People with a spinal cord injury at the neck often cannot close their fingers. Some can still lift the wrist, others cannot. They need a powered hand grasp orthosis, worn on the left hand and forearm, to hold a fork, a pen or a cup by its handle. Wearers who can lift the wrist want to pinch that way too; for the others the wrist must be held still. A clinician changes between the two on the wearer.

The buyer supplies orthotic clinics, which fit each splint to one wearer's measurements and service it themselves. Skin without feeling must meet no bare fastener or sharp edge. Rain and spilt drinks are normal. It is a premium product; fit and reliability come before cost.

The wheelchair's control box exists already. It reverses the supply while one of two switches is held, and its current limit and cut-off times can be set.

The maker is a small orthopaedic workshop with metalworking, plastics, printing and sewing, and outside suppliers for casting, moulding, heat treatment and drives.

| Target | Value |
|---|---|
| Volume | 150 a year |
| Reference hand | 84 mm across knuckles, 73 mm wrist to knuckle, thumb 20 mm |
| Supply | 12 V (9 to 13 V), 3.5 mm mono plug |
| Payload | 0.38 kg |
| Pinch at fingertips | 10 N or more, at any supply voltage |
| Open to pinch | 4 s or less |
| Object thickness | 35 mm; a 66 mm can is wished for |
| Fingers bent back | 10° at most |
| Wrist swing when free | 35° or more |
| Wrist setting | 60° or more, steps of 20° or less |
| Opening by a helper, power off | 30 N or less at fingertips |
| Worn mass | 250 g or less |
| Stand-off from skin, thumb side | 35 mm or less |
| Reach behind wrist | 150 mm or less |
| Drive sealing | IP54 |

The designer's answer:

**What the grip asks of the knuckle**

The index and middle fingers are moved together against a thumb that is held still; the ring and little fingers stay free. The middle of the finger plate lies 61 mm from the knuckle axis, so 10 N there needs 0.61 N m. The payload weighs 3.7 N. Held between two faces at 10 N, it needs a friction coefficient of 0.19.

**One linkage for motor and wrist**

A gearmotor on the knuckle axis is the shortest path, but too weak at this size. A miniature actuator of 80 N with a 3 mm lead delivers 80 × 3 / 2π = 38 N mm through its screw. Even if the screw wastes two thirds, its gearbox gives only 0.115 N m, a fifth of the need. A linear actuator with both ends on the hand has the force, but lifting the wrist would then do nothing.

So the actuator runs from a lever at the wrist to a lever at the knuckle. With the 73 mm hand plate these make a four-bar linkage: extending the rod closes the fingers, and so does lifting the wrist. The wrist lever is 29 mm long, the finger lever 18 mm, and the actuator 82 mm between its eyes when drawn in.

The finger lever is a compromise between force and time. At the pinch the rod's line passes 15.6 mm from the knuckle in the worst case. On 9 V a warm motor stalls at about 0.16 A, where 0.2 A gives 62 N. So I count on 50 N, which gives 50 × 15.6 / 61 = 12.8 N. A 12 mm lever would give 8.5 N. A 24 mm lever would need about 22.7 mm of stroke instead of 17, or 4.6 s at the 4.9 mm/s left on 9 V.

**How far the fingers may open**

The tail of the front eye post stands 3 mm out behind the finger lever and meets the sloped foot of the dorsal band. This stops the fingers 8.5° behind the line of the hand. With the wrist 10° down on its own stop the rod comes home at that same angle, so the motor does not drive against the knuckle's stop.

A 66 mm can needs about 26 mm more than the estimated 40 mm gap. At 61 mm from the knuckle that is another 24°, over 30° in all. I keep the finger limit, so the can is missed for now. To the buyer: may it stay out, or should I look into a lower thumb post, whose longer stroke would take more than 4 s on 9 V?

**A wrist that is free, or locked**

The wrist lever has five notches, 18° apart, for a spring-loaded pawl on the forearm piece. They set the hand's angle over 72°. A second toothed latch could lock the hand to the lever, but takes another block, pawl and spring. I clamp the hand plate between lever and forearm piece instead, on two phenolic washers, with the pivot's own slotted screw.

At the current limit the rod gives 62 N. The lock must hold 62 N × 29 mm = 1.8 N m, plus 0.5 N m from the payload at 134 mm and about 0.3 N m from a limp hand: 2.6 N m. A full 80 N stall makes it 3.1 N m. I estimate 860 N of clamp from 1.6 N m on the screw. With friction of 0.29 at a mean radius of 6.9 mm, two faces hold 2 × 0.29 × 860 × 6.9 = 3.4 N m. An acetal washer under the head keeps steel from turning on steel. A quarter turn back opens 0.18 mm and frees the wrist for 40° of swing. To lock it, the clinician lets the hand down onto its drop stop and tightens the screw there, as the instructions, still to be supplied, must say.

**Carrying a motor beside the hand**

The actuator's line is 12.2 mm outside the middle of the hand plate, so 62 N bends the plate sideways with 0.76 N m. A flat 2 mm aluminium strip 25 mm high would bow 756 × 73 / (70,000 × 16.7) = 0.047 rad, or 2.7°. I roll the top edge inward behind the motor, in the same bend as the dorsal band, to make a stiffening lip.

Printed nylon would suit one-off shapes. At about 1.7 GPa it needs some 7 mm for the stiffness of 2 mm of aluminium. Those 5 mm would take the stand-off from 31 to 36 mm, past the limit.

Hand plate and forearm piece are 5052-H32, which takes these bends. The wrist lever and pawl are hard 301. The eye posts have crowned journals that let each actuator eye tilt 2.8°; I estimate 1.9° at a stall.

**Fingers and thumb**

Three 2.5 mm wires carry the finger plate. At a stall the fingers press 41 N square to it. A third of that on the middle wire, 40 mm from its socket's mouth, gives 0.55 N m and 360 MPa. Soft 304 would yield, so the wires are spring-temper 301. A torch at their roots would soften them there. Each therefore sits soft-soldered in a turned socket that was silver-brazed to the finger band beforehand.

The thumb post is 1.5 mm aluminium. With 41 N at 46 mm from the nearer rivet, a flat strip 28 mm wide would see 180 MPa against a yield of 193. Rolled to a trough it is far deeper, and it cradles the thumb.

**Made one hand at a time**

At 150 a year, with the palmar bar cut to each wearer, forming dies and moulds would not pay. The sheet pieces are laser-cut, and the bent ones then rolled, folded or formed over mandrels. Holes near bends and bearing seats are made afterwards in jigs. Eye posts, pivot nuts and screws, sockets and bushes are turned; the latch block is milled. Straps and pads are laser-cut.

The actuator is bought: 12 V, 80 N, 6.5 mm/s, 30 mm stroke, IP54, with end switches. So are pins, rivets, nuts, hook tape, the pen spring and the pull rings.

**Lead and control box**

One 3.6 mm two-core lead leaves the motor, makes a slack bow for the wrist's swing and ends in a clipped 3.5 mm socket on the forearm. A grip ends on the object, short of the end switches, so the box must end it. I ask for a 0.2 A limit, cut-off 1 s after the current passes 0.13 A, 6 s at most per press, and 20% duty.

**Assembly and service**

1. Press the wrist nut and clip stud into the forearm piece; rivet on the latch, clip on the socket and rivet on the forearm strap.
2. Braze and solder the finger piece in jigs; peen the rear eye post and press the stop pin into the wrist lever.
3. Fit bushes, thumb post, web support and wrist strap to the hand plate, then join the fingers at the knuckle.
4. Stack the wrist: washer, hand plate, washer, lever, slip washer, screw.
5. Fit the actuator. Two rear nuts lock on each other and one lock nut holds the front, with both eyes free.
6. Stick on the pads.

The actuator and its lead come off after four nuts, one of them on the socket's clip, without opening a pivot.

**Check against the brief**

| Target | Verdict |
|---|---|
| Reference hand | Met: 84 mm between the pads, 73 mm between the pivots, a trough for a 20 mm thumb |
| Payload 0.38 kg | To be tested; needs friction of 0.15 at 12.8 N |
| Pinch 10 N | To be tested: 12.8 N calculated on 9 V with the wrist locked, 11 N at the plate's far edge |
| 4 s | 17 mm / 4.9 mm/s = 3.5 s on 9 V; to be timed |
| 35 mm object | About 40 mm estimated, only with the wrist on its drop stop; about 25 mm with it 10° higher. To be tested |
| 66 mm can | Missed |
| Bent back 10° | Met, 8.5° |
| Wrist swing 35° | Met, 40° between the stops, 37° until the fingers pinch the thumb |
| Setting 60°, steps 20° | Met, 72° and 18° |
| Helper opens with 30 N | Up to 24 N, square to the finger plate at its middle, if the gearing holds 45 N; to be tested |
| Mass 250 g | 180 to 210 g estimated; to be weighed |
| Stand-off 35 mm | Met, 31 mm at the rear eye post |
| Behind wrist 150 mm | About 136 mm without the plug. The plug enters at 110 mm, so its body and lead may take 40 mm; to be measured on the box's own plug |
| Supply and plug | Plug met, by a 3.5 mm mono socket. 9 V is worked out above; the supplier must confirm that the 12 V actuator may run on 13 V |
| IP54 | Met by the actuator; the socket is unrated and to be tested |
| No bare fastener or sharp edge | Not met yet, and to be tested on skin. Heads on the skin side are flush or padded and metal is tumbled or polished. The foam on the wrist nut reaches 13 mm from the axis over the stop pin's whole way; a round spot of 16 mm would leave the pin's end bare, 2.5 mm behind the foam beside it. But finger band, the finger plate's curled wings, thumb clip and web support can touch skin as bare steel. These four pieces need a soft lining round their edges, which takes room at fingers and thumb, so band, wings and clip must be bent wider by its thickness. That thickness has to be worked out, and whether the wider wings and clip still clear each other in the pinch |
| Fork, pen, cup handle | Not shown; each grip to be tried |
| Fit to each wearer | Shown for the reference hand only; another hand length needs stroke and stops worked out again |
| Volume | Suits these processes |
| Cost | Not costed |

Weak spots, which stay open:

- The lock has almost no margin at a stall once its acetal washer has crept, and its friction must still be measured wet. A slip could spill a hot drink, so the wrist is locked only on its drop stop, where a 35 mm object fits and the stop pin takes rod and payload, as it does with the wrist free. That costs 10° of lift at every notch, and only the instructions keep a clinician from locking it higher. The lock needs a device that lets it close only there, which isn't in the model yet.
- I expect the hand plate's keyhole to come near yield at a stall with the thumb up, and the corners of the finger lever's forward arm to pass it at any stall, so both rely on the box's current limit. Whether the corners stay below yield at its 62 N must still be checked. The keyhole must shrink, and the arm become wider or thicker, until both bear a full stall.
- There is no force sensor, and the pinch varies with where the object sits and which way it is pressed: about 16 to 32 N at the middle of the finger plate at the current limit, and more nearer the knuckle. The clinics must say whether skin without feeling bears that; if not, the limit has to come down, and the pinch be worked out again.

The model below is drawn with the wrist 10° above its drop stop, the zero of its swing; in its motion the hand is let down and locked there before the motor runs. It still shows the steel unlined. No wearer gets a splint until that and the weak spots are put right; on the can I await the buyer's answer.

design.py (build123d, millimetres) builds the pieces and their assembly, and ends with product, the parts list, where each made piece names the folder of its shop programs. Its other words: bodies: what moves as one, the first standing still; joins: how the copies of a body hold; joints: a tree, each at 0 in the pose drawn; after: joints that move first; holds_by: the pair that keeps a setting, or hand, or load; stops: copies that meet at the end of a range; loops: pins that close a linkage; couples: gears, screws, belts and cables; springs: their two ends; cables: drawn only; order: each copy with the way it comes from, and how far; show: about six seconds of the product at work; stands: false if it is held, hung or bolted down; mounted: what a wall, door or bench holds; yearly: how many are made in a year; spec: the ratings, loads, sizes and flows of such a product; drives: what moves each axis; tools: tool points with their payload; unit: two parts of one bought reducer or screw. Part 1 of 3:

FILE: design.py
import math

from build123d import *


# PowerGrip wrist-hand orthosis, left hand. X runs to the fingertips, Z out of the back of the hand, Y from the thumb side inward.
# Flat pieces are drawn as blanks in XY with the skin side at z = 0. A corner is (x, y, radius); a bend is (straight before it, angle, inner radius).

# Four-bar linkage
WRIST_HEIGHT = 51.4  # wrist axis above the tip of the thumb post
HAND_LINK, HAND_ANGLE = 73, 6  # wrist to knuckle
WRIST_ARM, WRIST_ARM_ANGLE = 29, 117  # wrist to the rear eye
FINGER_ARM = 18  # knuckle to the front eye
EYES = 82  # actuator drawn in
WRIST_DROP, WRIST_LIFT = 10, 30  # swing of the hand against the wrist lever: dropped, the fingers open fully; lifted, they pinch with the rod in
KNUCKLE_OPEN = -14.5  # the opening stop, 8.5 past the line of the hand; with the wrist dropped the rod comes home just there
KNUCKLE_PINCH, KNUCKLE_CLOSED = 42, 54.3  # the fingers meet the thumb; with no hand in it, the finger strap meets the thumb post
STALL, PINCH = 80, 41  # newtons at the rod and square to the middle of the saddle, should the motor stall on the full 12 V

# Stock
PLATE_T, FOREARM_T, POST_T = 2, 2, 1.5  # aluminium sheet
LEVER_T, PAWL_T, BAND_T, CLIP_T, THIN_T = 2, 1.5, 2, 1.2, 0.8  # stainless sheet
STRAP_T, HOOK_T = 1, 0.5  # webbing and leather; hook tape
PAD_T, THIN_PAD_T, PAD_INSET = 3, 1.5, 1.5  # foam
RIVET_D, SMALL_RIVET_D, RIVET_PLAY = 2.5, 2, 0.2
RIVET_PITCH = 8
FLUSH_HEAD, FLAT_HEAD, FLAT_HEAD_H = 1.6, 2.5, 0.2  # rivet heads on the skin side, in shank diameters
SPOT_PAD_D = 16
WRIST_PAD_R, WRIST_PAD_PAST = 13, 12  # the wrist nut's pad has a lobe over the stop pin's way, and so many degrees past each end of it

# Pivots
HEAD_D, HEAD_FACE_D, HEAD_H, HEAD_RIM = 17.5, 13, 2.5, 1.3
HEAD_SLOT_W, HEAD_SLOT_DEPTH = 1.2, 1
WRIST_SLOT_ANGLE, KNUCKLE_SLOT_ANGLE = 120, 55
THREAD_D, THREAD_PITCH, SHANK_L = 4, 0.7, 6  # M4
RELIEF_D, RELIEF_W = 3, 1.5
PIVOT_BORE, BUSH_BORE, BUSH_L, BUSH_PRESS, JOURNAL_D = 10, 8, 1.9, 0.04, 7.9  # an acetal bush in an H7 bore, on a running journal
KEY_FLATS, KEY_H, KEY_PLAY = 6, 1.8, 0.25  # two flats clock the finger lever on its nut
FLANGE_D, FLANGE_T, FLANGE_CHAMFER, LEAD_IN, TIP_CHAMFER = 16, 1.2, 0.6, 0.3, 0.5
WASHER_D, WASHER_BORE, WASHER_T = 16, 8.2, 0.5  # also the flange of the knuckle's bush
PRESS = 0.02  # a dowel's hole is reamed under size
END_PLAY, EYE_PLAY = 0.15, 0.2  # of the knuckle, and on each side of the actuator's eyes
KNUCKLE_JOURNAL = PLATE_T + 2 * WASHER_T + END_PLAY

# Wrist lock: the wrist's nut is pressed into the forearm piece, and its slotted screw clamps the hand plate between that and the lever, on two friction washers
FRICTION_D, LOCK_EASED = 17, 90
NUT_SEAT_D, NUT_PRESS = 8, 0.04  # an H7 bore; the lever has the same, and turns on the journal
SLIP_BORE = 4.2  # an acetal washer under the head: steel doesn't turn on steel, and the driver's torque goes into the clamp
CLAMP_GAP = 0.3  # the nut's end stays this far short of that washer, so that the screw squeezes the plates
WRIST_JOURNAL = FOREARM_T + PLATE_T + LEVER_T + 2 * WASHER_T - CLAMP_GAP

# Wrist lever
HUB_R, SECTOR_R, SECTOR_FROM, SECTOR_TO = 9.5, 13, 125, 248
NOTCHES, NOTCH_PITCH, FIRST_NOTCH, NOTCH_W, NOTCH_ROOT = 5, 18, 162, 1.7, 10.7
WRIST_ARM_OUTLINE = [(0, 0, 0), (6.5, 5, 0), (5, 14.5, 5), (-11, 31.5, 4), (-19, 27.5, 4), (-9.5, 11, 6), (-11.5, 5, 0)]  # behind the motor
SPARE_HOLE_AT, SPARE_HOLE_D = (2.9, 10), 2
WINDOW = [(-1.2, 8.9, 0.5), (1.1, 8.9, 0.5), (0.3, 12.4, 0.8), (-2.2, 12.2, 0.8)]
STOP_PIN_R, STOP_PIN_ANGLE, STOP_PIN_PROUD = 10.5, 112, 0.8
STOP_PIN_L, OVERRUN, NECK_R = 8, 2, 8.6  # the pin reaches into a gap in the forearm piece's rim, whose ends stop it just past the first and the last notch
STOP_RIM_R = 12.6  # on its way it passes through a like gap in the hand plate's rim, whose ends are the wrist's stops

# Eye posts: they stand the actuator off and give its eyes a smooth journal
EYE_POST_D, STAND_OFF = 7, 4.5  # no further than the motor needs to pass the stop pin
EYE_JOURNAL_D, EYE_NECK_D, EYE_LAND = 4.2, 3.8, 1  # crowned: each eye may tilt 2.8 degrees and still bears in its middle; a stall bows the frame 1.9 at each
STEM_D, PEEN_D, BRAZE_PLAY = 4.5, 6, 0.1  # the rear post is peened flush, the front one is brazed
STOP_TAIL = 3  # the front post's stem goes on past the lever, and is the knuckle's opening stop
M3_D, M3_PITCH = 3, 0.5
M4_NUT, M3_NUT = (THREAD_D, 7, 3.2), (M3_D, 5.5, 2.4)  # thread, across flats, height
M4_LOCK_NUT_H, M3_LOCK_NUT_H = 5, 4
EYE_THREADS = {"Rear eye post": (THREAD_D, THREAD_PITCH, 0, 8), "Front eye post": (M3_D, M3_PITCH, 1.1, 5.5)}  # diameter, pitch, relief, length
EYE_SHIM = (6, 3, 0.5)  # DIN 988; it lifts the small lock nut over the thread's relief; that nut is only run up to it, and its insert keeps it there
REAR_SHIM = (8, 4, 0.5)  # DIN 988; behind it two nuts are locked on each other, which leaves the eye its play

# Latch
BLOCK_FRONT, BLOCK_L, BLOCK_TOP, BLOCK_W, BLOCK_H, BLOCK_CORNER = -13.5, 14.5, 7.3, 11, 7, 1
BLOCK_SLOT_W, BLOCK_FLOOR = 1.7, 2.2  # the floor carries the lower cheek
LATCH_RIVETS = [(-16.8 - k * RIVET_PITCH, 3.9) for k in range(2)]
PAWL_PIN_X, PAWL_PIN_H, PAWL_PIN_D, PAWL_PIN_L, PAWL_BORE = -20.8, 4.4, 2, 10, 2.1
PAWL_LIFT = 18
SPRING_X, SPRING_POCKET_D = -25.6, 3.3
SPRING_D, SPRING_WIRE, SPRING_COILS, SPRING_FITTED, SPRING_FREE = 3, 0.5, 7, 7, 8.7  # the button starts at 2.7 N and frees the notch at 4.6 N
BUTTON_D, BUTTON_REACH, BUTTON_H, TENON_L = 10, 15, 9.7, 4
PAWL_TAIL, PAWL_NOSE, PAWL_NOSE_H = 19, 9.2, 3.2

# Hand plate
KEYHOLE = [((25.2, 6.6), 8), ((24.7, 1.5), 3)]
DORSAL_AT, DORSAL_ROWS = (51, 18.5), [(0, -86, 11.5), (25, -28, 40)]
PLATE_TOP, LIP_BACK, LIP_FRONT = 31.5, 14, 36  # behind the motor the top edge is rolled with the dorsal band, whose wide foot draws it round: a lip that bears the actuator's offset
STOP_FACE = 20  # the dorsal band's foot slopes forward to the knuckle's stop
PALM_AT, PALM_HEADING = (69, -5.1), -84
HAND_BREADTH = 84  # across the knuckles, between the pads; the palmar bar is cut to each wearer's
PALM_ROWS = [(0, -97, 2), (28, 16, 60), (HAND_BREADTH - 60, -90, 16)]  # arch under the palm and hook round the little finger's side
TAB_AT, TAB_HEADING, TAB_ROWS = (39.5, -9.5), -100, [(0, -30, 16)]
THUMB_RIVET_AT, THUMB_ANGLE, TAB_CURL = (34.4, -22.2), -23, (3.3, -22, 16)
STRAP_RIVET_AT = (30.8, 21.5)
WEB_AT, WEB_HEADING = (8.4, 0.4), 200  # on the palmar bar, from the end of its first bend

# Thumb post, thumb clip and web support
POST_R, POST_UPPER, POST_LOWER = 12, (2.3, -21), (2.3, -55)  # land beside the rivets, and the roll beyond it
POST_OUTLINE = [(-4.5, 7.6, 3), (-3.5, -6, 10), (4, -20.8, 8), (62, -20.8, 8), (66, -4, 10), (54, 6.4, 18)]
CLIP_ALONG, CLIP_LAND, CLIP_W, CLIP_SKEW, CLIP_ROWS = 54, 3, 6, -16, [(3.6, -95, 5), (8, -46, 10)]  # round a thumb of 20
WEB_W, WEB_LEG, WEB_ROWS, WEB_TIP, WEB_RIVET_PITCH = 15, 4, [(4.5, 85, 3), (1.8, 64, 10)], 7, 7.5

# Forearm piece
FOREARM_END_R = 9.3
FOREARM_ROLL_AT, FOREARM_HEADING, FOREARM_ROLL = (-85, 17), 87, (0, -65, 16)
WING_AT, WING_W, WING_ROWS = -32, 24, [(2.5, -28, 45)]  # wing over the back of the wrist
SPINE_CUT = 17  # the edge between wing and cuff lies this far short of the end of the roll
CUFF_AT, CUFF_W, CUFF_ROWS = 37, 26, [(2.5, -25, 45), (16, -60, 22)]  # cuff toward the elbow
CUFF_STRAP_W, CUFF_STRAP_DROP, CUFF_STRAP_R, CUFF_STRAP_TAIL, CUFF_STRAP_END = 25, 15, 26, 5, 15
VENT_AT, VENT_L, VENT_W, VENT_PITCH = (-66, 7), 20, 10, 24  # two windows in the spine and its pad, for air and weight
CUFF_RIVET_BELOW = 16  # well under the way of the plug

# Finger lever
SPARE_EYE_R, SPARE_EYE_D, ARM_ROOT_W, ARM_END_W = 23.5, 3.3, 10.5, 7.4
LUG_R, LUG_W, DOWEL_D, DOWEL_L = 14.2, 5.6, 3, 4
FINGER_HUB_R = 8.5
BAND_PIN_AT = (13.4, 3.1)
FORWARD_ARM = [(0, -3, 0), (15.9, -0.6, 1.5), (15.9, 7.2, 1.5), (0, 4.8, 0)]

# Finger band, rods and saddle; the band is drawn about the knuckle
SKIN = KNUCKLE_JOURNAL - WASHER_T + FLANGE_T + THIN_PAD_T  # the face of the knuckle's pad, where the hand begins
FINGER_PITCH = HAND_BREADTH / 4
ARCH_R, RISE_R = 9.5, 7
JOGGLE_AT, JOGGLE_ANGLE = (16.3, 2), 75  # the band steps in from the lever to the index finger
JOGGLE_DEPTH = LEVER_T + WASHER_T + SKIN + FINGER_PITCH / 2 - ARCH_R
ARCH_AT, ARCH_ROWS = 8.4, [(0, -90, RISE_R), (ARCH_R - RISE_R, -27, ARCH_R), (2, 85, BAND_T), (3.2, -135, ARCH_R)]
RISE_W, JOGGLE_W = 10.5, 12
SPRING_HOLE_D, SPRING_HOLE_Y = 1, 4.2
ROD_D = 2.5
SOCKET_D, SOCKET_L, SOCKET_NOSE_D, SOCKET_NOSE_L, SOCKET_BORE = 3.7, 10.5, 3.3, 3, 2.6  # brazed to the band; they blend into the rods, which they keep away from the torch
ROD_R, ROD_STARTS = 14, (96.5, 94, 93.5)  # over the index finger, between the fingers, over the middle finger
ROD_END, INNER_ROD_KNEE, MIDDLE_ROD_KNEE = 12.5, 117, 120
HOOK_ALONG, HOOK_RISE, HOOK_R, HOOK_REACH, HOOK_ANGLE, HOOK_TIP = 10.5, 21, 5, 12, 40, 4.4
SADDLE_AT, SADDLE_SLOPE, SADDLE_MID = (124.8, 19.2), 59, SKIN + FINGER_PITCH
SADDLE_W, SADDLE_CAP, SADDLE_L, SADDLE_WING = 24, 22, 32.5, (12.6, -48, 10)
RIB_ANGLE = 47  # the saddle's pad passes over the inner rod, a soft rib between the two fingers
FINGER_STRAP_Y, FINGER_STRAP_DROP, FINGER_STRAP_R, STRAP_SLIT_W, STRAP_SLIT_L = SADDLE_MID - 18.7, 10.2, 7.3, 3, 5
STRAP_KNOB_AT, STRAP_KNOB_D = (-6.4, 19.2), 3.4  # at the end of its tail, to pull it by
FINGER_STRAP_SPAN, FINGER_STRAP_W, FINGER_RIVET_ALONG = 22.5, 8.6, 17.4
PEN_SPRING_D, PEN_SPRING_WIRE, PEN_SPRING_COILS = 4, 0.5, 32
PEN_SPRING_PATH = [(92.8, 0, 16.2), (100.2, 3.2, 21.2), (107.2, 9.2, 25.3)]

# Wrist strap, pull tab and ring
WRIST_STRAP_W, WRIST_STRAP_HEADING, WRIST_STRAP_END = 18, 248, 36
WRIST_STRAP_ROWS = [(30, -80, 14, 0), (6, -20, 80, -13), (12, -86, 18, 8)]  # the last figure is the skew
WRIST_STRAP_TOP_R = 18
WRIST_STRAP_CURL = -55  # its riveted end follows the hand plate's lip
WRIST_TAPE_W, WRIST_TAPE_LIE, CUFF_TAPE_W = 16, (1.8, 6), 24  # hook tape along the whole dorsal band and cuff, so that each strap lets out by 20 or more
PULL_TAB_AT, PULL_TAB_HEADING, PULL_TAB_W = (-7, -26), -20, 13  # toward the thumb side, where the opening finger band passes the ring
PULL_TAB_RISE, PULL_TAB_FLAT = [(10, 30, 4), (2, -26, 4)], 18
RING_D, RING_CORD = 33, 3.6

# Actuator, along x from its rear eye
STROKE, SCREW_LEAD = 30, 3
EYE_BORE, EYE_T, LUG_H, CLEVIS_H, CLEVIS_END = 4.25, 8, 8, 8, 85.5  # for M4
HOUSING_BACK, HOUSING_FRONT, HOUSING_W, HOUSING_BELLY, HOUSING_EDGE, BELLY_END = 4.5, 39.8, 14, 12, 2, 30
SLEEVE_T, SLEEVE_BACK, SLEEVE_FRONT = 0.4, 7, 35.8
TUBE_W, TUBE_WALL, TUBE_BACK, TUBE_FRONT = 12, 0.8, 33.5, 72.4
CAP_W, CAP_L, CAP_SNAP_X, CAP_SNAP_D = 11.4, 2.5, 69.2, 3
PUSH_ROD_D, PUSH_ROD_FRONT = 9, 77.9
MOTOR_BACK, MOTOR_L, GEARBOX_L, MOTOR_D, MOTOR_FLATS, MOTOR_SHAFT = 5.5, 15, 9, 12, 10, 3  # N20 size
THRUST_D, THRUST_L, LEAD_SCREW_D, LEAD_NUT_L = 8, 3, 4, 4
BOARD_L, BOARD_W, BOARD_T, BOARD_DROP = 19, 10, 0.8, 8
LEAD_D, LEAD_DROP = 3.6, 9.8
EYE_NUT_SEAT = STAND_OFF + EYE_T + 2 * EYE_PLAY

# Line socket for a 3.5 mm mono plug (IEC 60603-11)
JACK_AT, JACK_D, JACK_L, JACK_BOOT, JACK_BORE, JACK_DEPTH = (-110, 14), 10, 24, 8, 3.6, 14
WAIST_D, WAIST_L = 8.1, 10.4  # the clip grips it between two shoulders
P_CLIP_D, P_CLIP_W, P_CLIP_T, P_CLIP_HOLE, P_CLIP_REACH, P_CLIP_END = 8, 10, 1.2, 4.4, 12, 17
P_CLIP_X = JACK_AT[0] + JACK_L / 2
CLIP_STUD_L = 10  # a self-clinching stud, flush with the skin side
BOW_R, BOW_RISE = 11, 28  # slack in the lead for the wrist's whole swing

UP = (Align.CENTER, Align.CENTER, Align.MIN)
DOWN = (Align.CENTER, Align.CENTER, Align.MAX)


# Sketch and sheet-metal tools


def polar(radius, angle):
    return Vector(radius, 0).rotate(Axis.Z, angle)


def on(place, *point):
    """A point of a placed frame."""
    return (place * Pos(*point)).position


def toward(place, *way):
    """A direction of a placed frame."""
    return (on(place, *way) - place.position).normalized()


def outline(corners):
    """A face through rounded corners."""
    with BuildLine() as edge:
        FilletPolyline([(x, y) for x, y, _ in corners], radius=[r for *_, r in corners], close=True)
    face = Face(edge.wire())
    return face if face.normal_at().Z > 0 else -face


def corner(point, radius):
    return point.X, point.Y, radius


class Bend:
    """A bend that starts on the line through `at`, square to `heading`, and reaches `span` to each side. A positive angle folds up.
    `after` carries the blank beyond it to its folded place."""

    def __init__(self, t, at, heading, angle, radius, span, parent=None):
        self.t, self.heading, self.angle, self.radius, self.span = t, heading, angle, radius, span
        self.k = 0.38 if radius <= t else 0.43 if radius <= 3 * t else 0.5
        self.allowance = math.radians(abs(angle)) * (radius + self.k * t)
        self.frame = Pos(Vector(at)) * Rot(Z=heading)
        self.centre = t + radius if angle > 0 else -radius
        self.before = parent.after if parent else Location()
        turn = Pos(0, 0, self.centre) * Rot(Y=-angle) * Pos(-self.allowance, 0, -self.centre)
        self.after = self.before * self.frame * turn * self.frame.inverse()

    def past(self, along, left=0):
        """A point of the blank, measured from the end of the bend."""
        return on(self.frame, self.allowance + along, left)

    def zone(self, start=0.0, end=1.0):
        a, b = start * self.allowance, end * self.allowance
        return Face(Wire.make_polygon([on(self.frame, u, v * self.span) for u, v in ((a, -1), (b, -1), (b, 1), (a, 1))]))

    def ends_at(self, face):
        spots = [on(self.frame.inverse(), edge @ 0.5) for edge in face.edges()]
        return any(abs(p.X - self.allowance) < 1e-4 and abs(p.Y) < self.span for p in spots)

    def wedge(self, wire, middle):
        """The wire of the blank, carried straight through the curved sheet."""
        side, near, far = math.copysign(1, self.angle), self.radius / 3, self.radius + 2 * self.t
        rays = Pos(0, 0, self.centre) * Rot(Y=-self.angle * middle)

        def cast(p, reach):
            return on(rays, reach * math.tan(math.radians(abs(self.angle)) * (p.X / self.allowance - middle)), p.Y, -side * reach)

        walls, rims = [], ([], [])
        for edge in wire.edges():
            points = [on(self.frame.inverse(), edge @ (k / 16)) for k in range(17)]
            run = points[-1] - points[0]
            if edge.geom_type == GeomType.LINE and min(abs(run.X), abs(run.Y)) < 1e-6:
                pair = [Edge.make_line(cast(points[0], reach), cast(points[-1], reach)) for reach in (near, far)]
                walls.append(Face(Wire.make_polygon([pair[0] @ 0, pair[0] @ 1, pair[1] @ 1, pair[1] @ 0])))
            else:
                pair = [Edge.make_spline([cast(p, reach) for p in points], parameters=list(range(17))) for reach in (near, far)]
                walls.append(Face.make_surface_from_curves(*pair))
            for rim, curve in zip(rims, pair):
                rim.append(curve)
        return Solid(Shell(walls + [Face(Wire(rim)) for rim in rims])).fix()

    def wrap(self, blank):
        """The part of the blank that lies in the bend, curved."""
        solids, count = [], math.ceil(abs(self.angle) / 100)
        for k in range(count):
            axis = Plane((0, -self.span - 1, self.centre), x_dir=(0, 0, math.copysign(1, self.angle)), z_dir=(0, 1, 0)).rotated((0, -self.angle * (k + 0.5) / count, 0))
            tube = Solid.make_cylinder(self.radius + self.t, 2 * self.span + 2, axis) - Solid.make_cylinder(self.radius, 2 * self.span + 2, axis)
            for face in (blank & self.zone(k / count, (k + 1) / count)).faces():
                solids += (tube & self.wedge(face.outer_wire(), (k + 0.5) / count)).solids()
        return [self.before * self.frame * solid for solid in solids]


def arm(t, at, heading, rows, span, parent=None, lining=0):
    """Parallel bends, one after the other. A lining of that thickness follows them on the skin side."""
    bends, start = [], Vector(at)
    for straight, angle, radius in rows:
        parent = Bend(t, start + polar(straight, heading), heading, angle, radius + math.copysign(lining, angle), span, parent)
        bends.append(parent)
        start = parent.past(0)
    return bends


def bend_onto(last, home, seat, radius, span):
    """The bend that brings a strap, which runs along x from `home`, down flat on `seat`."""
    seen = (home * last.after).inverse() * seat
    normal = toward(seen, 0, 0, 1)
    start = (normal.dot(seen.position) + radius * (normal.Z - 1)) / normal.X
    return Bend(last.t, (start, 0), math.degrees(math.atan2(normal.Y, normal.X)), -math.degrees(math.acos(normal.Z)), radius, span, last)


def bend_along(last, home, seat, angle, radius, span):
    """The bend of a strap that lies on `seat` and follows the sheet under it round a roll, which starts there along x."""
    seen = (home * last.after).inverse() * seat
    way = toward(seen, 1, 0, 0)
    return Bend(last.t, (seen.position.dot(way) / way.X, 0), math.degrees(math.atan2(way.Y, way.X)), angle, radius, span, last)


def folded(blank, t, bends):
    """The blank, t thick, with its bends made."""
    blank = blank.face()
    solids = [solid for bend in bends for solid in bend.wrap(blank)]
    for face in blank.cut(*[bend.zone() for bend in bends]).faces():
        place = next((bend.after for bend in bends if bend.ends_at(face)), Location())
        solids.append(place * Solid.extrude(face, (0, 0, t)))
    return solids[0].fuse(*solids[1:], tol=1e-4)


def key_hole(d, flats, angle):
    """For a journal with two flats, which run along that angle."""
    with BuildSketch() as hole:
        Circle((d + KEY_PLAY) / 2)
        Rectangle(2 * d, flats + KEY_PLAY, rotation=angle, mode=Mode.INTERSECT)
    return hole.sketch


def flush_hole(d, wall):
    """A rivet's hole, countersunk at z = 0."""
    CounterSinkHole((d + RIVET_PLAY) / 2, FLUSH_HEAD * d / 2, wall + 1, counter_sink_angle=90)


def side(y):
    """The frame of a flat piece on the thumb side, about the wrist axis, with its skin side at y."""
    return Pos(0, y, WRIST_HEIGHT) * Rot(X=90)


# The linkage as it stands

KNUCKLE = polar(HAND_LINK, HAND_ANGLE)
REAR_EYE = polar(WRIST_ARM, WRIST_ARM_ANGLE)
DIAGONAL = REAR_EYE - KNUCKLE
FINGER_ARM_ANGLE = math.degrees(math.atan2(DIAGONAL.Y, DIAGONAL.X) - math.acos((DIAGONAL.length**2 + FINGER_ARM**2 - EYES**2) / (2 * DIAGONAL.length * FINGER_ARM)))
FRONT_EYE = KNUCKLE + polar(FINGER_ARM, FINGER_ARM_ANGLE)
ACTUATOR_ANGLE = math.degrees(math.asin((FRONT_EYE.Y - REAR_EYE.Y) / EYES))
STOP_PIN_AT = polar(STOP_PIN_R, STOP_PIN_ANGLE)
SETTINGS = [180 - FIRST_NOTCH - (NOTCHES - 1) * NOTCH_PITCH - OVERRUN, 180 - FIRST_NOTCH + OVERRUN]

PLATE = side(PLATE_T)
FOREARM = side(PLATE_T + WASHER_T + FOREARM_T)
LATCH = FOREARM * Pos(Z=FOREARM_T)
WRIST_LEVER = side(-WASHER_T)
FINGER_LEVER = WRIST_LEVER * Pos(KNUCKLE)
BAND = FINGER_LEVER * Pos(Z=LEVER_T)
ACTUATOR = WRIST_LEVER * Pos(REAR_EYE) * Pos(Z=LEVER_T + STAND_OFF + EYE_PLAY + EYE_T / 2) * Rot(Z=ACTUATOR_ANGLE)
SADDLE = Pos(SADDLE_AT[0], 0, WRIST_HEIGHT + SADDLE_AT[1]) * Rot(Y=SADDLE_SLOPE)


# Hand plate and what is riveted to it

DORSAL = arm(PLATE_T, DORSAL_AT, 90, DORSAL_ROWS[:1], DORSAL_AT[0])
DORSAL += arm(PLATE_T, DORSAL[0].past(0), 90, DORSAL_ROWS[1:], 22, DORSAL[0])
PALM = arm(PLATE_T, PALM_AT, PALM_HEADING, PALM_ROWS[:1], 11)
PALM += arm(PLATE_T, PALM[0].past(0, -6), PALM_HEADING, PALM_ROWS[1:], 14, PALM[0])
THUMB_LINE = Pos(THUMB_RIVET_AT) * Rot(Z=THUMB_ANGLE)
TAB = arm(PLATE_T, TAB_AT, TAB_HEADING, TAB_ROWS, 12)
TAB += arm(PLATE_T, on(THUMB_LINE, RIVET_PITCH / 2, 0), THUMB_ANGLE - 90, [TAB_CURL], 15, TAB[0])
HAND_BENDS = PALM[::-1] + DORSAL[::-1] + TAB[::-1]
THUMB_SEAT = TAB[0].after * THUMB_LINE
THUMB_RIVETS = [(0, 0), (RIVET_PITCH, 0)]
WEB_SEAT = PALM[0].after * Pos(PALM[0].past(*WEB_AT)) * Pos(Z=PLATE_T) * Rot(Z=WEB_HEADING)
WEB_RIVETS = [(0, way * WEB_RIVET_PITCH / 2) for way in (-1, 1)]
CROWN = PLATE * DORSAL[0].after * Pos(DORSAL[0].past(DORSAL_ROWS[1][0], 1)) * Pos(Z=PLATE_T)
LIP_R, STRAP_RIVET_RISE = DORSAL[0].radius, STRAP_RIVET_AT[1] - DORSAL_AT[1]
STRAP_RIVET_TURN = math.degrees(STRAP_RIVET_RISE / (LIP_R - STRAP_T / 2))
STRAP_SEAT = Pos(STRAP_RIVET_AT[0], DORSAL_AT[1], -LIP_R) * Rot(X=-STRAP_RIVET_TURN) * Pos(Z=LIP_R)  # inside the lip, where the wrist strap is riveted


def stop_edge(y):
    """A point of the blank on the dorsal band's front edge, which the front eye post's tail meets with the fingers open."""
    roll = DORSAL[0]
    touch = KNUCKLE + polar(FINGER_ARM, FINGER_ARM_ANGLE - KNUCKLE_OPEN) - polar(STEM_D / 2, STOP_FACE)
    unrolled = DORSAL_AT[1] + (roll.radius + roll.k * PLATE_T) * math.asin((touch.Y - DORSAL_AT[1]) / (roll.radius + PLATE_T))
    return Vector(touch.X - (y - unrolled) * math.tan(math.radians(STOP_FACE)), y)


def stop_shoulders(swing):
    """The front and the rear end of a gap in which the stop pin swings; each lies along x of its frame."""
    return [Rot(Z=STOP_PIN_ANGLE + at) * Pos(Y=way * DOWEL_D / 2) for at, way in zip(swing, (-1, 1))]


def hand_plate_blank():
    front, rear = stop_shoulders((-WRIST_LIFT, WRIST_DROP))
    shoulders = [corner(on(front, 18, 0), 12), corner(on(front, 3, 0), 0), corner(on(rear, 3, 0), 0), corner(on(rear, STOP_RIM_R, 0), 0.6)]
    wrist_end = shoulders + [(-11.5, 4, 8), (-7.5, -10.6, NECK_R), (19, -5.7, 60)]
    thumb_tab = [(30, -4.4, 4), corner(TAB[1].past(0.8, -5.2), 7), corner(TAB[1].past(0.8, 12.4), 1), corner(on(THUMB_LINE, 15.2, -1), 30), (49.6, -6, 3)]
    palmar_bar = [(61, -5.2, 2.5), corner(PALM[0].past(22, -9), 60), corner(PALM[2].past(5, -12), 6), corner(PALM[2].past(5, 1), 6), corner(PALM[0].past(22, 7), 60), (77.6, -3, 3)]
    knuckle_end = [(83, 3.5, 9), (83, 18, 10)]
    dorsal_band = [corner(stop_edge(18), 1.5), corner(stop_edge(35), 30), corner(DORSAL[1].past(4, -2), 8), corner(DORSAL[1].past(4, 18), 8)]
    lip = [(LIP_FRONT, PLATE_TOP, 3), (LIP_BACK, PLATE_TOP, 12)]
    with BuildSketch() as blank:
        add(outline(wrist_end + thumb_tab + palmar_bar + knuckle_end + dorsal_band + lip))
        Circle(NECK_R)
        fillet(blank.vertices().filter_by(lambda v: abs(Vector(v).length - NECK_R) < 1e-4 and v.Y > 1), 0.8)
        for at, d in KEYHOLE:
            with Locations(at):
                Circle(d / 2, mode=Mode.SUBTRACT)
    return blank.sketch


def make_hand_plate():
    with BuildPart() as plate:
        add(folded(hand_plate_blank(), PLATE_T, HAND_BENDS))
        with Locations((0, 0), KNUCKLE):
            Cylinder(PIVOT_BORE / 2, PLATE_T, align=UP, mode=Mode.SUBTRACT)
        with Locations(STRAP_SEAT, *[THUMB_SEAT * Pos(at) for at in THUMB_RIVETS]):
            Cylinder((RIVET_D + RIVET_PLAY) / 2, 3 * PLATE_T, mode=Mode.SUBTRACT)
        with Locations(*[WEB_SEAT * Pos(*at, -PLATE_T) * Rot(X=180) for at in WEB_RIVETS]):
            flush_hole(RIVET_D, PLATE_T)
    return plate.part


def post_bends(t, lining=0):
    return [bend for heading, row in ((90, POST_UPPER), (-90, POST_LOWER)) for bend in arm(t, (30, 0), heading, [(*row, POST_R)], 38, lining=lining)]


POST_BENDS = post_bends(POST_T)
POST = PLATE * THUMB_SEAT * Pos(Z=-POST_T)
CLIP_RIVET_AT = Vector(CLIP_ALONG, POST_BENDS[1].past(CLIP_LAND).Y)
CLIP = POST * POST_BENDS[1].after * Pos(CLIP_RIVET_AT) * Pos(Z=POST_T) * Rot(Z=-90)
CLIP_BENDS = arm(CLIP_T, (0, 0), 0, CLIP_ROWS, 16)
WEB_BENDS = arm(CLIP_T, (0, 0), 0, WEB_ROWS, WEB_W)


def thumb_post_blank():
    with BuildSketch() as blank:
        add(outline(POST_OUTLINE))
    return blank.sketch


def make_thumb_post():
    with BuildPart() as post:
        add(folded(thumb_post_blank(), POST_T, POST_BENDS))
        with Locations(*[Pos(at) * Rot(X=180) for at in THUMB_RIVETS]):
            flush_hole(RIVET_D, POST_T)
        with Locations(POST_BENDS[1].after * Pos(CLIP_RIVET_AT) * Rot(X=180)):
            flush_hole(SMALL_RIVET_D, POST_T)
    return post.part


def thumb_clip_blank():
    reach = CLIP_BENDS[-1].past(0.5).X / math.cos(math.radians(CLIP_SKEW))
    with BuildSketch() as blank:
        SlotCenterPoint(polar(reach / 2, CLIP_SKEW), polar(reach, CLIP_SKEW), CLIP_W)
    return blank.sketch


def make_thumb_clip():
    with BuildPart() as clip:
        add(folded(thumb_clip_blank(), CLIP_T, CLIP_BENDS))
        with Locations((0, 0, CLIP_T)):
            flush_hole(SMALL_RIVET_D, CLIP_T)
    return clip.part


def web_support_blank():
    tip = WEB_BENDS[-1].past(WEB_TIP).X
    with BuildSketch() as blank:
        add(outline([(-WEB_LEG, -WEB_W / 2, 3), (tip, -WEB_W / 2, 5), (tip, WEB_W / 2, 5), (-WEB_LEG, WEB_W / 2, 3)]))
        with Locations(WEB_RIVETS):
            Circle((RIVET_D + RIVET_PLAY) / 2, mode=Mode.SUBTRACT)
    return blank.sketch


def make_web_support():
    with BuildPart() as support:
        add(folded(web_support_blank(), CLIP_T, WEB_BENDS))
    return support.part


# Forearm piece and latch


def forearm_bends(t, lining=0):
    roll = arm(t, FOREARM_ROLL_AT, FOREARM_HEADING, [FOREARM_ROLL], 72, lining=lining)
    wing = arm(t, roll[0].past(0, WING_AT), FOREARM_HEADING, WING_ROWS, WING_W, roll[0], lining)
    cuff = arm(t, roll[0].past(0, CUFF_AT), FOREARM_HEADING, CUFF_ROWS, CUFF_W, roll[0], lining)
    return roll + wing + cuff


def forearm_corners(bends, inset=0):
    """The outline from the elbow end over the cuff and the wing to the back of the wrist."""
    roll, wing, _, cuff = bends
    half_cuff, half_wing = CUFF_W / 2 - inset, WING_W / 2 - inset
    return [corner(on(roll.frame, inset - 25, CUFF_AT + half_cuff), 8), corner(cuff.past(4 - inset, half_cuff), 9), corner(cuff.past(4 - inset, -half_cuff), 9),
            corner(roll.past(-SPINE_CUT - inset, CUFF_AT - half_cuff), 12), corner(roll.past(-SPINE_CUT - inset, WING_AT + half_wing), 12),
            corner(wing.past(3 - inset, half_wing - 3), 9 - inset), corner(wing.past(3 - inset, 3 - half_wing), 9 - inset)]


FOREARM_BENDS = forearm_bends(FOREARM_T)
CUFF_RIVET_AT = on(FOREARM_BENDS[0].frame, -CUFF_RIVET_BELOW, CUFF_AT)
CLIP_STUD_AT = Vector(P_CLIP_X, JACK_AT[1] - P_CLIP_REACH)
FOREARM_RIVETS = LATCH_RIVETS + [CUFF_RIVET_AT]


def vents(inset=0):
    with BuildSketch() as windows:
        with Locations(VENT_AT), GridLocations(VENT_PITCH, 0, 2, 1):
            SlotOverall(VENT_L - 2 * inset, VENT_W - 2 * inset)
    return windows.sketch


def forearm_piece_blank():
    """Its rim is open from the one end of the wrist lever's setting to the other; the stop pin meets the two shoulders."""
    r = FOREARM_END_R
    front, rear = stop_shoulders(SETTINGS)
    shoulders = [corner(on(rear, 15, 0), 2), corner(on(rear, 3, 0), 0), corner(on(front, 3, 0), 0), corner(on(front, 11.6, 0), 0.6), (10.2, 4, 6)]
    wrist_end = [(-25, 12.2, 5), *shoulders, (r, -r, r - 0.3), (-18, -r, 60), (-40, -4.5, 60), (-80, -5, 200)]
    with BuildSketch() as blank:
        add(outline(forearm_corners(FOREARM_BENDS) + wrist_end))
        Circle(NECK_R)
        fillet(blank.vertices().filter_by(lambda v: abs(Vector(v).length - NECK_R) < 1e-4 and v.Y > 1), 0.8)
        add(vents(), mode=Mode.SUBTRACT)
    return blank.sketch


def make_forearm_piece():
    with BuildPart() as piece:
        add(folded(forearm_piece_blank(), FOREARM_T, FOREARM_BENDS))
        Cylinder(NUT_SEAT_D / 2, FOREARM_T, align=UP, mode=Mode.SUBTRACT)
        with Locations(CLIP_STUD_AT):
            Cylinder(THREAD_D / 2, FOREARM_T, align=UP, mode=Mode.SUBTRACT)
        with Locations(*[Pos(at) * Rot(X=180) for at in FOREARM_RIVETS]):
            flush_hole(RIVET_D, FOREARM_T)
    return piece.part


def make_latch_block():
    with BuildPart() as block:
        with BuildSketch():
            with Locations((BLOCK_FRONT - BLOCK_L / 2, BLOCK_TOP - BLOCK_W / 2)):
                RectangleRounded(BLOCK_L, BLOCK_W, BLOCK_CORNER)
            with Locations(LATCH_RIVETS):
                Circle((RIVET_D + RIVET_PLAY) / 2, mode=Mode.SUBTRACT)
            with Locations((SPRING_X, 0)):
                Circle(SPRING_POCKET_D / 2, mode=Mode.SUBTRACT)
        extrude(amount=BLOCK_H)
        with Locations((BLOCK_FRONT - BLOCK_L / 2, 0, BLOCK_FLOOR)):
            Box(BLOCK_L, BLOCK_SLOT_W, BLOCK_H, align=UP, mode=Mode.SUBTRACT)
        with Locations(Pos(PAWL_PIN_X, 0, PAWL_PIN_H) * Rot(X=90)):
            Cylinder((PAWL_PIN_D - PRESS) / 2, 2 * BLOCK_W, mode=Mode.SUBTRACT)
    return block.part


def pawl_blank():
    """About its pin; y is the height over the forearm piece. The heel rests in the block, the tail stops on the forearm piece."""
    lift = math.radians(PAWL_LIFT)
    tail = PAWL_PIN_H + (PAWL_TAIL * math.sin(lift) - PAWL_PIN_H) / math.cos(lift)
    seat, front, back = SPRING_X - PAWL_PIN_X, TENON_L / 2 - BUTTON_REACH, -TENON_L / 2 - BUTTON_REACH
    with BuildSketch() as blank:
        add(outline([(3, BLOCK_FLOOR, 0), (6.5, BLOCK_FLOOR, 0), (6.9, PAWL_NOSE_H, 0.4), (PAWL_NOSE, PAWL_NOSE_H, 0.4), (PAWL_NOSE, 6.5, 1), (2, 8, 6), (-3, BUTTON_H, 6),
                     (front, BUTTON_H, 0), (front, BUTTON_H + THIN_T, 0), (back, BUTTON_H + THIN_T, 0), (back, BUTTON_H, 0), (-PAWL_TAIL, BUTTON_H, 0), (-PAWL_TAIL, tail, 0),
                     (-10, SPRING_FITTED, 6), (seat + 2.2, SPRING_FITTED, 0.6), (-2.2, BLOCK_FLOOR + 0.3, 1.8)]))
    return blank.sketch


def make_pawl():
    with BuildPart() as pawl:
        extrude(pawl_blank(), amount=PAWL_T)
        with Locations((0, PAWL_PIN_H)):
            Cylinder(PAWL_BORE / 2, PAWL_T, align=UP, mode=Mode.SUBTRACT)
    return pawl.part


def latch_button_blank():
    with BuildSketch() as blank:
        Circle(BUTTON_D / 2)
        Rectangle(TENON_L + KEY_PLAY, PAWL_T + KEY_PLAY, mode=Mode.SUBTRACT)
    return blank.sketch


def make_latch_button():
    with BuildPart() as button:
        extrude(latch_button_blank(), amount=THIN_T)
    return button.part


def make_ring(outer, bore, height):
    with BuildPart() as ring:
        Cylinder(outer / 2, height, align=UP)
        Cylinder(bore / 2, height, align=UP, mode=Mode.SUBTRACT)
    return ring.part


def make_latch_spring():
    return make_ring(SPRING_D, SPRING_D - 2 * SPRING_WIRE, SPRING_FITTED)


# Levers and pivots


def wrist_lever_blank():
    with BuildSketch() as blank:
        Circle(SECTOR_R)
        add(outline([(0, 0, 0), corner(polar(2 * SECTOR_R, SECTOR_FROM), 0), corner(polar(3 * SECTOR_R, 190), 0), corner(polar(2 * SECTOR_R, SECTOR_TO), 0),
                     corner(polar(SECTOR_R - 0.6, SECTOR_TO), 0), corner(polar(HUB_R - 0.2, SECTOR_TO + 40), 0)]), mode=Mode.INTERSECT)
        Circle(HUB_R)
        add(outline(WRIST_ARM_OUTLINE))
        add(outline(WINDOW), mode=Mode.SUBTRACT)
    return blank.sketch


def make_wrist_lever():
    with BuildPart() as lever:
        extrude(wrist_lever_blank(), amount=LEVER_T)
        with BuildSketch():
            with PolarLocations(NOTCH_ROOT + 3, NOTCHES, FIRST_NOTCH, NOTCHES * NOTCH_PITCH):
                SlotOverall(6, NOTCH_W)
            Circle(NUT_SEAT_D / 2)
            with Locations(STOP_PIN_AT):
                Circle((DOWEL_D - PRESS) / 2)
            with Locations(SPARE_HOLE_AT):
                Circle(SPARE_HOLE_D / 2)
        extrude(amount=LEVER_T, mode=Mode.SUBTRACT)
        with Locations(Pos(REAR_EYE) * Rot(X=180)):
            CounterSinkHole(STEM_D / 2, PEEN_D / 2, LEVER_T, counter_sink_angle=90)
    return lever.part


def finger_lever_blank():
    upright, tip = Rot(Z=FINGER_ARM_ANGLE), SPARE_EYE_R + ARM_END_W / 2
    with BuildSketch() as blank:
        Circle(FINGER_HUB_R)
        add(upright * outline([(0, -ARM_ROOT_W / 2, 0), (tip, 0.2 - ARM_END_W / 2, 3.5), (tip, ARM_END_W / 2 - 0.2, 3.5), (0, ARM_ROOT_W / 2, 0)]))
        SlotCenterPoint(polar(-LUG_R / 2, FINGER_ARM_ANGLE), polar(-LUG_R, FINGER_ARM_ANGLE), LUG_W)
        add(outline(FORWARD_ARM))
        fillet(blank.vertices().filter_by(lambda v: abs(Vector(v).length - FINGER_HUB_R) < 1e-4 and abs(v.Y) > 1e-4), 1.5)
        add(key_hole(JOURNAL_D, KEY_FLATS, FINGER_ARM_ANGLE), mode=Mode.SUBTRACT)
        with Locations(polar(SPARE_EYE_R, FINGER_ARM_ANGLE)):
            Circle(SPARE_EYE_D / 2, mode=Mode.SUBTRACT)
    return blank.sketch


def make_finger_lever():
    with BuildPart() as lever:
        extrude(finger_lever_blank(), amount=LEVER_T)
        with BuildSketch():
            with Locations(polar(-LUG_R, FINGER_ARM_ANGLE), BAND_PIN_AT):
                Circle((DOWEL_D - PRESS) / 2)
            with Locations(FRONT_EYE - KNUCKLE):
                Circle((STEM_D + BRAZE_PLAY) / 2)
        extrude(amount=LEVER_T, mode=Mode.SUBTRACT)
    return lever.part


EYE_MID = STAND_OFF + EYE_PLAY + EYE_T / 2
EYE_CROWN = [(EYE_NECK_D / 2, STAND_OFF), (EYE_JOURNAL_D / 2, EYE_MID - EYE_LAND / 2), (EYE_JOURNAL_D / 2, EYE_MID + EYE_LAND / 2), (EYE_NECK_D / 2, EYE_NUT_SEAT)]


def eye_post(foot, thread, pitch, relief, length):
    """It stands on the lever's face, z = 0; `foot` is the end of its stem."""
    seat, core, tip = EYE_NUT_SEAT, thread / 2 - 0.75 * pitch, 0.7 * pitch
    neck = [(core, seat), (core, seat + relief), (thread / 2, seat + relief)] if relief else [(thread / 2, seat + (thread - EYE_NECK_D) / 2)]
    with BuildPart() as post:
        with BuildSketch(Plane.XZ):
            Polygon(*foot, (STEM_D / 2, 0), (EYE_POST_D / 2, 0), (EYE_POST_D / 2, STAND_OFF - LEAD_IN), (EYE_POST_D / 2 - LEAD_IN, STAND_OFF), *EYE_CROWN, *neck,
                    (thread / 2, seat + length - tip), (thread / 2 - tip, seat + length), (0, seat + length), align=None)
        revolve(axis=Axis.Z)
    return post.part


def make_rear_eye_post():
    return eye_post([(0, -LEVER_T), (PEEN_D / 2, -LEVER_T), (STEM_D / 2, (PEEN_D - STEM_D) / 2 - LEVER_T)], *EYE_THREADS["Rear eye post"])


def make_front_eye_post():
    end = -LEVER_T - STOP_TAIL
    return eye_post([(0, end), (STEM_D / 2 - LEAD_IN, end), (STEM_D / 2, end + LEAD_IN)], *EYE_THREADS["Front eye post"])


def make_pivot_screw():
    """The head bears on z = 0."""
    with BuildPart() as screw:
        with BuildSketch(Plane.XZ):
            Polygon((0, -SHANK_L), (THREAD_D / 2 - TIP_CHAMFER, -SHANK_L), (THREAD_D / 2, TIP_CHAMFER - SHANK_L), (THREAD_D / 2, -RELIEF_W), (RELIEF_D / 2, -RELIEF_W), (RELIEF_D / 2, 0),
                    (HEAD_D / 2, 0), (HEAD_D / 2, HEAD_RIM), (HEAD_FACE_D / 2, HEAD_H), (0, HEAD_H), align=None)
        revolve(axis=Axis.Z)
        with Locations((0, 0, HEAD_H)):
            Box(HEAD_D, HEAD_SLOT_W, HEAD_SLOT_DEPTH, align=DOWN, mode=Mode.SUBTRACT)
    return screw.part


def nut_journal(length):
    return [(JOURNAL_D / 2 - LEAD_IN, length), (JOURNAL_D / 2, length - LEAD_IN)]


NUT_SEAT_R = (NUT_SEAT_D + NUT_PRESS) / 2
# Radius and height, from the end down to the flange
PIVOT_NUTS = {"Wrist nut": nut_journal(WRIST_JOURNAL) + [(JOURNAL_D / 2, FOREARM_T), (NUT_SEAT_R, FOREARM_T - LEAD_IN), (NUT_SEAT_R, 0)],
              "Knuckle nut": nut_journal(KNUCKLE_JOURNAL + KEY_H) + [(JOURNAL_D / 2, 0)]}


def pivot_nut(journal):
    """The flange bears on z = 0."""
    with BuildPart() as nut:
        with BuildSketch(Plane.XZ):
            Polygon((THREAD_D / 2, journal[0][1]), *journal, (FLANGE_D / 2, 0), (FLANGE_D / 2, FLANGE_CHAMFER - FLANGE_T),
                    (FLANGE_D / 2 - FLANGE_CHAMFER, -FLANGE_T), (THREAD_D / 2, -FLANGE_T), align=None)
        revolve(axis=Axis.Z)
    return nut.part


def make_wrist_nut():
    return pivot_nut(PIVOT_NUTS["Wrist nut"])


def make_knuckle_nut():
    with BuildPart() as nut:
        add(pivot_nut(PIVOT_NUTS["Knuckle nut"]))
        with Locations((0, 0, KNUCKLE_JOURNAL)), GridLocations(0, KEY_FLATS + JOURNAL_D, 1, 2):
            Box(JOURNAL_D, JOURNAL_D, KEY_H, align=UP, mode=Mode.SUBTRACT)
    return nut.part


def washer_blank(d, bore=WASHER_BORE):
    with BuildSketch() as blank:
        Circle(d / 2)
        Circle(bore / 2, mode=Mode.SUBTRACT)
    return blank.sketch


def make_thrust_washer():
    with BuildPart() as washer:
        extrude(washer_blank(WASHER_D), amount=WASHER_T)
    return washer.part


def make_slip_washer():
    with BuildPart() as washer:
        extrude(washer_blank(WASHER_D, SLIP_BORE), amount=WASHER_T)
    return washer.part


def make_friction_washer():
    with BuildPart() as washer:
        extrude(washer_blank(FRICTION_D), amount=WASHER_T)
    return washer.part


def make_wrist_bush():
    """A plain sleeve, shorter than its plate is thick, so that it takes none of the clamp"""
    with BuildPart() as bush:
        Cylinder((PIVOT_BORE + BUSH_PRESS) / 2, BUSH_L, align=DOWN)
        chamfer(bush.edges().sort_by(Axis.Z)[0], LEAD_IN)
        Cylinder(BUSH_BORE / 2, BUSH_L, align=DOWN, mode=Mode.SUBTRACT)
    return bush.part


def make_pivot_bush():
    """Its flange lies on z = 0 and is the thrust washer of that side"""
    outer = (PIVOT_BORE + BUSH_PRESS) / 2
    with BuildPart() as bush:
        with BuildSketch(Plane.XZ):
            Polygon((BUSH_BORE / 2, -BUSH_L), (outer - LEAD_IN, -BUSH_L), (outer, LEAD_IN - BUSH_L), (outer, 0), (WASHER_D / 2, 0), (WASHER_D / 2, WASHER_T), (BUSH_BORE / 2, WASHER_T), align=None)
        revolve(axis=Axis.Z)
    return bush.part

# Finger piece

JOGGLE_WEB = (JOGGLE_DEPTH - 3 * BAND_T * (1 - math.cos(math.radians(JOGGLE_ANGLE)))) / math.sin(math.radians(JOGGLE_ANGLE))
JOGGLE = arm(BAND_T, JOGGLE_AT, 0, [(0, -JOGGLE_ANGLE, BAND_T), (JOGGLE_WEB, JOGGLE_ANGLE, BAND_T)], 8)
RISE_X = JOGGLE[1].past(0.6).X
ARCH = arm(BAND_T, (RISE_X + RISE_W / 2, ARCH_AT), 90, ARCH_ROWS, 10, JOGGLE[1])
BAND_BENDS = JOGGLE + ARCH


def ridge(bend, height):
    """A point of the product straight above or below the axis of one of the band's bends."""
    return on(BAND * bend.before * bend.frame, 0, 0, bend.centre) + Vector(0, 0, height)


ROD_SEATS = [ridge(bend, bend.radius + BAND_T + SOCKET_D / 2 if bend.angle < 0 else SOCKET_D / 2 - bend.radius) for bend in ARCH[1:]]
SOCKETS = [Pos(x, seat.Y, seat.Z) * Rot(Y=90) for x, seat in zip(ROD_STARTS, ROD_SEATS)]
SPRING_HOLE = JOGGLE[0].after * Pos(JOGGLE[0].past(JOGGLE_WEB / 2).X, SPRING_HOLE_Y, BAND_T)


def finger_band_blank():
    x, top, (*_, cusp, far) = RISE_X, 7.2, ARCH
    tail = [(9.6, 6.5, 0.8), (9.2, -1.9, 0.8), (17, top - JOGGLE_W + 0.6, 12), (x + 2, top - JOGGLE_W - 0.4, 8), (x + RISE_W, -0.8, 7)]
    arches = [(x + RISE_W, 24, 30), corner(cusp.past(0, -1), 30), corner(far.past(3, 2.2), 3), corner(far.past(3, 9.8), 3), corner(cusp.past(0, 8), 30), (x, 18, 30)]
    with BuildSketch() as blank:
        add(outline(tail + arches + [(x, top - 0.8, 3), (17, top + 0.4, 6)]))
    return blank.sketch


def make_finger_band():
    with BuildPart() as band:
        add(folded(finger_band_blank(), BAND_T, BAND_BENDS))
        with Locations(BAND_PIN_AT):
            Cylinder((DOWEL_D + RIVET_PLAY) / 2, BAND_T, align=UP, mode=Mode.SUBTRACT)
        with Locations(SPRING_HOLE):
            Cylinder(SPRING_HOLE_D / 2, BAND_T, align=DOWN, mode=Mode.SUBTRACT)
    return band.part


def make_rod_socket():
    with BuildPart() as socket:
        with BuildSketch(Plane.XZ):
            Polygon((SOCKET_BORE / 2, 0), (SOCKET_D / 2, 0), (SOCKET_D / 2, SOCKET_L - SOCKET_NOSE_L), (SOCKET_NOSE_D / 2, SOCKET_L), (SOCKET_BORE / 2, SOCKET_L), align=None)
        revolve(axis=Axis.Z)
    return socket.part


def rod_run(k, height, end):
    """Corners (point, radius) of a rod that leaves its seat level and comes to lie along the saddle, its middle at that height."""
    seat = ROD_SEATS[k]
    foot = on(SADDLE, end, seat.Y, height)
    knee = Vector(foot.X - (seat.Z - foot.Z) / math.tan(math.radians(SADDLE_SLOPE)), seat.Y, seat.Z)
    return [(Vector(ROD_STARTS[k], seat.Y, seat.Z), 0), (knee, ROD_R), (foot, 0)]


ON_SADDLE = THIN_T + ROD_D / 2
HOOK_WAY = toward(SADDLE * Rot(X=-HOOK_RISE), 0, -1, 0)
*index_run, (hook_root, _) = rod_run(0, ON_SADDLE, HOOK_ALONG)
hook_knee = hook_root + HOOK_WAY * HOOK_REACH
hook_tip = hook_knee + toward(SADDLE * Rot(X=-HOOK_RISE) * Rot(Z=HOOK_ANGLE), 0, -1, 0) * HOOK_TIP
INDEX_ROD = index_run + [(hook_root, HOOK_R), (hook_knee, HOOK_R), (hook_tip, 0)]  # its end is the hook for the finger strap
inner_start = rod_run(1, -ROD_D / 2, ROD_END)[0]
INNER_ROD = [inner_start, (Vector(INNER_ROD_KNEE, ROD_SEATS[1].Y, ROD_SEATS[1].Z), 8), (on(SADDLE, 1, SADDLE_MID, -ROD_D / 2), 8), (on(SADDLE, ROD_END, SADDLE_MID, -ROD_D / 2), 0)]
middle_start, _, middle_foot = rod_run(2, ON_SADDLE, ROD_END)
MIDDLE_ROD = [middle_start, (Vector(MIDDLE_ROD_KNEE, ROD_SEATS[2].Y, ROD_SEATS[2].Z), ROD_R), (on(SADDLE, 1, ROD_SEATS[2].Y, ON_SADDLE), ROD_R), middle_foot]


def rod(corners):
    """A bent rod that starts at the origin along x."""
    with BuildPart() as wire:
        with BuildLine() as path:
            FilletPolyline([point - corners[0][0] for point, _ in corners], radius=[r for _, r in corners[1:-1]])
        with BuildSketch(Plane.YZ):
            Circle(ROD_D / 2)
        sweep(path=path.wire())
    return wire.part


def make_index_rod():
    return rod(INDEX_ROD)


def make_inner_rod():
    return rod(INNER_ROD)


def make_middle_rod():
    return rod(MIDDLE_ROD)


SADDLE_BENDS = [arm(THIN_T, (SADDLE_CAP + 4, SADDLE_MID), heading, [SADDLE_WING], 9)[0] for heading in (-90, 90)]
FINGER_RIVET_AT = (FINGER_RIVET_ALONG, SADDLE_MID)
FINGER_RIVET = SADDLE * Pos(*FINGER_RIVET_AT, THIN_T)


def finger_saddle_blank():
    """A plate for the rods, and a cap that curls round the two fingertips."""
    wing = SADDLE_WING[0] + SADDLE_BENDS[0].allowance + 0.8
    half = [(0, SADDLE_W / 2, 3), (SADDLE_CAP, SADDLE_W / 2, 2), (SADDLE_CAP, wing, 1.5), (SADDLE_CAP + 3.8, wing, 2.5), (SADDLE_L - 4, SADDLE_W / 2 + 1, 15), (SADDLE_L, 6, 6)]
    with BuildSketch() as blank:
        add(outline([(x, SADDLE_MID - y, r) for x, y, r in half] + [(x, SADDLE_MID + y, r) for x, y, r in half[::-1]]))
        with Locations(FINGER_RIVET_AT):
            Circle((SMALL_RIVET_D + RIVET_PLAY) / 2, mode=Mode.SUBTRACT)
    return blank.sketch


def make_finger_saddle():
    with BuildPart() as saddle:
        add(folded(finger_saddle_blank(), THIN_T, SADDLE_BENDS))
    return saddle.part


FINGER_STRAP = SADDLE * Pos(Y=FINGER_STRAP_Y) * Rot(X=90)
FINGER_STRAP_BENDS = arm(STRAP_T, (FINGER_RIVET_ALONG, 0), -90,
                         [(FINGER_STRAP_DROP, -90, FINGER_STRAP_R), (FINGER_STRAP_SPAN, -180, (FINGER_STRAP_DROP + FINGER_STRAP_R + THIN_T) / 2)], 20)


def finger_strap_blank():
    """A tail with its knob and its slit, then the loop round both fingers, which ends on the saddle."""
    under, far = FINGER_STRAP_BENDS
    rivet = on((FINGER_STRAP * far.after).inverse(), FINGER_RIVET.position)
    hook = on(FINGER_STRAP.inverse(), hook_root + HOOK_WAY * ((FINGER_STRAP_Y - hook_root.Y) / HOOK_WAY.Y))
    half, under_at = FINGER_STRAP_W / 2, under.past(4, -6.2)
    tail = [(-5.9, 20.3, 0), (-7, 18.3, 0), (-3.8, 15.4, 15), (2.8, 6.4, 12), (9.3, 2.5, 8), (12.3, -13.4, 14)]
    loop = [(under_at.X - half, under_at.Y, 25), corner(far.past(-6, -half), 60), (rivet.X - half, rivet.Y - 5, 3), (rivet.X + half, rivet.Y - 5, 3),
            corner(far.past(-6, half), 60), (under_at.X + half, under_at.Y, 30)]
    with BuildSketch() as blank:
        add(outline(tail + loop + [(22.8, -8.5, 14), (20.9, 2.5, 5), (14.3, 7.3, 20), (6.5, 14.4, 25)]))
        with Locations(STRAP_KNOB_AT):
            Circle(STRAP_KNOB_D / 2)
        with Locations((rivet.X, rivet.Y)):
            Circle((SMALL_RIVET_D + RIVET_PLAY) / 2, mode=Mode.SUBTRACT)
        with Locations(Pos(hook.X, hook.Y) * Rot(Z=-20) * Pos(X=STRAP_SLIT_L / 2)):
            SlotCenterToCenter(STRAP_SLIT_L, STRAP_SLIT_W, mode=Mode.SUBTRACT)
    return blank.sketch


def make_finger_strap():
    with BuildPart() as strap:
        add(folded(finger_strap_blank(), STRAP_T, FINGER_STRAP_BENDS))
    return strap.part


PEN_SPRING = Pos(PEN_SPRING_PATH[0]) * Pos(Z=WRIST_HEIGHT)


def make_pen_spring():
    """An extension spring drawn over the band: one hook goes through the joggle, the other round the index rod."""
    home, coil_r = PEN_SPRING.position, (PEN_SPRING_D - PEN_SPRING_WIRE) / 2
    axis = Edge.make_three_point_arc(*[Vector(p) - Vector(PEN_SPRING_PATH[0]) for p in PEN_SPRING_PATH])
    steps = 8 * PEN_SPRING_COILS
    coils = [axis @ (k / steps) + (axis.normal() * coil_r).rotate(Axis((0, 0, 0), axis % (k / steps)), 45 * k) for k in range(steps + 1)]
    eye = Vector((axis @ 1).X + 1.2, ROD_SEATS[0].Y - home.Y, ROD_SEATS[0].Z - home.Z)
    hook = [on(BAND * SPRING_HOLE, 0, up, out) - home for up, out in ((3.6, -0.5), (3.5, -1.8), (2.3, -2.6), (0.7, -2.5), (0, -1.4), (0, 0), (0.8, 1.1))]
    first = hook + [Vector(0.9, -0.3, -2.2), Vector(0.1, 1.2, -1.3), Vector(-1.1, 1.2, 0.2)]
    last = [eye + Vector(-0.8, -2.6, 1.3)] + [eye + Vector(0, 0, (ROD_D + PEN_SPRING_WIRE) / 2).rotate(Axis.X, -a) for a in range(0, 271, 45)]
    wire = Edge.make_spline(first + coils + last)
    with BuildPart() as spring:
        with BuildSketch(Plane(wire @ 0, z_dir=wire % 0)):
            Circle(PEN_SPRING_WIRE / 2)
        sweep(path=Wire([wire.trim(k / 12, (k + 1) / 12) for k in range(12)]))
    return spring.part


# Straps and pads

WRIST_STRAP = PLATE * Pos(STRAP_RIVET_AT) * Pos(Z=-STRAP_T) * Rot(Z=WRIST_STRAP_HEADING)


def strap_bends(rows, home, seat, radius, roll, span):
    """A straight strap's way round the limb, down on its hook tape at `seat`, and with the tape over the roll that starts there."""
    bends, x = [], 0
    for straight, angle, r, skew in rows:
        bends.append(Bend(STRAP_T, (x + straight, 0), skew, angle, r, span, bends[-1] if bends else None))
        x += straight + bends[-1].allowance / math.cos(math.radians(skew))
    seat = seat * Pos(Z=HOOK_T)
    bends.append(bend_onto(bends[-1], home, seat, radius, span))
    return bends + [bend_along(bends[-1], home, seat, roll.angle, roll.radius + HOOK_T, span)]


def strap_blank(bends, width, tail, end):
    tip = bends[-1].frame.position.X + bends[-1].allowance / math.cos(math.radians(bends[-1].heading)) + end
    with BuildSketch() as blank:
        add(outline([(-tail, -width / 2, tail), (tip, -width / 2, 5), (tip, width / 2, 5), (-tail, width / 2, tail)]))
        Circle((RIVET_D + RIVET_PLAY) / 2, mode=Mode.SUBTRACT)
    return blank.sketch


def over(rows, t):
    """The same rolls, for what lies on the outside of a sheet t thick."""
    return [(straight, angle, radius + t) for straight, angle, radius in rows]
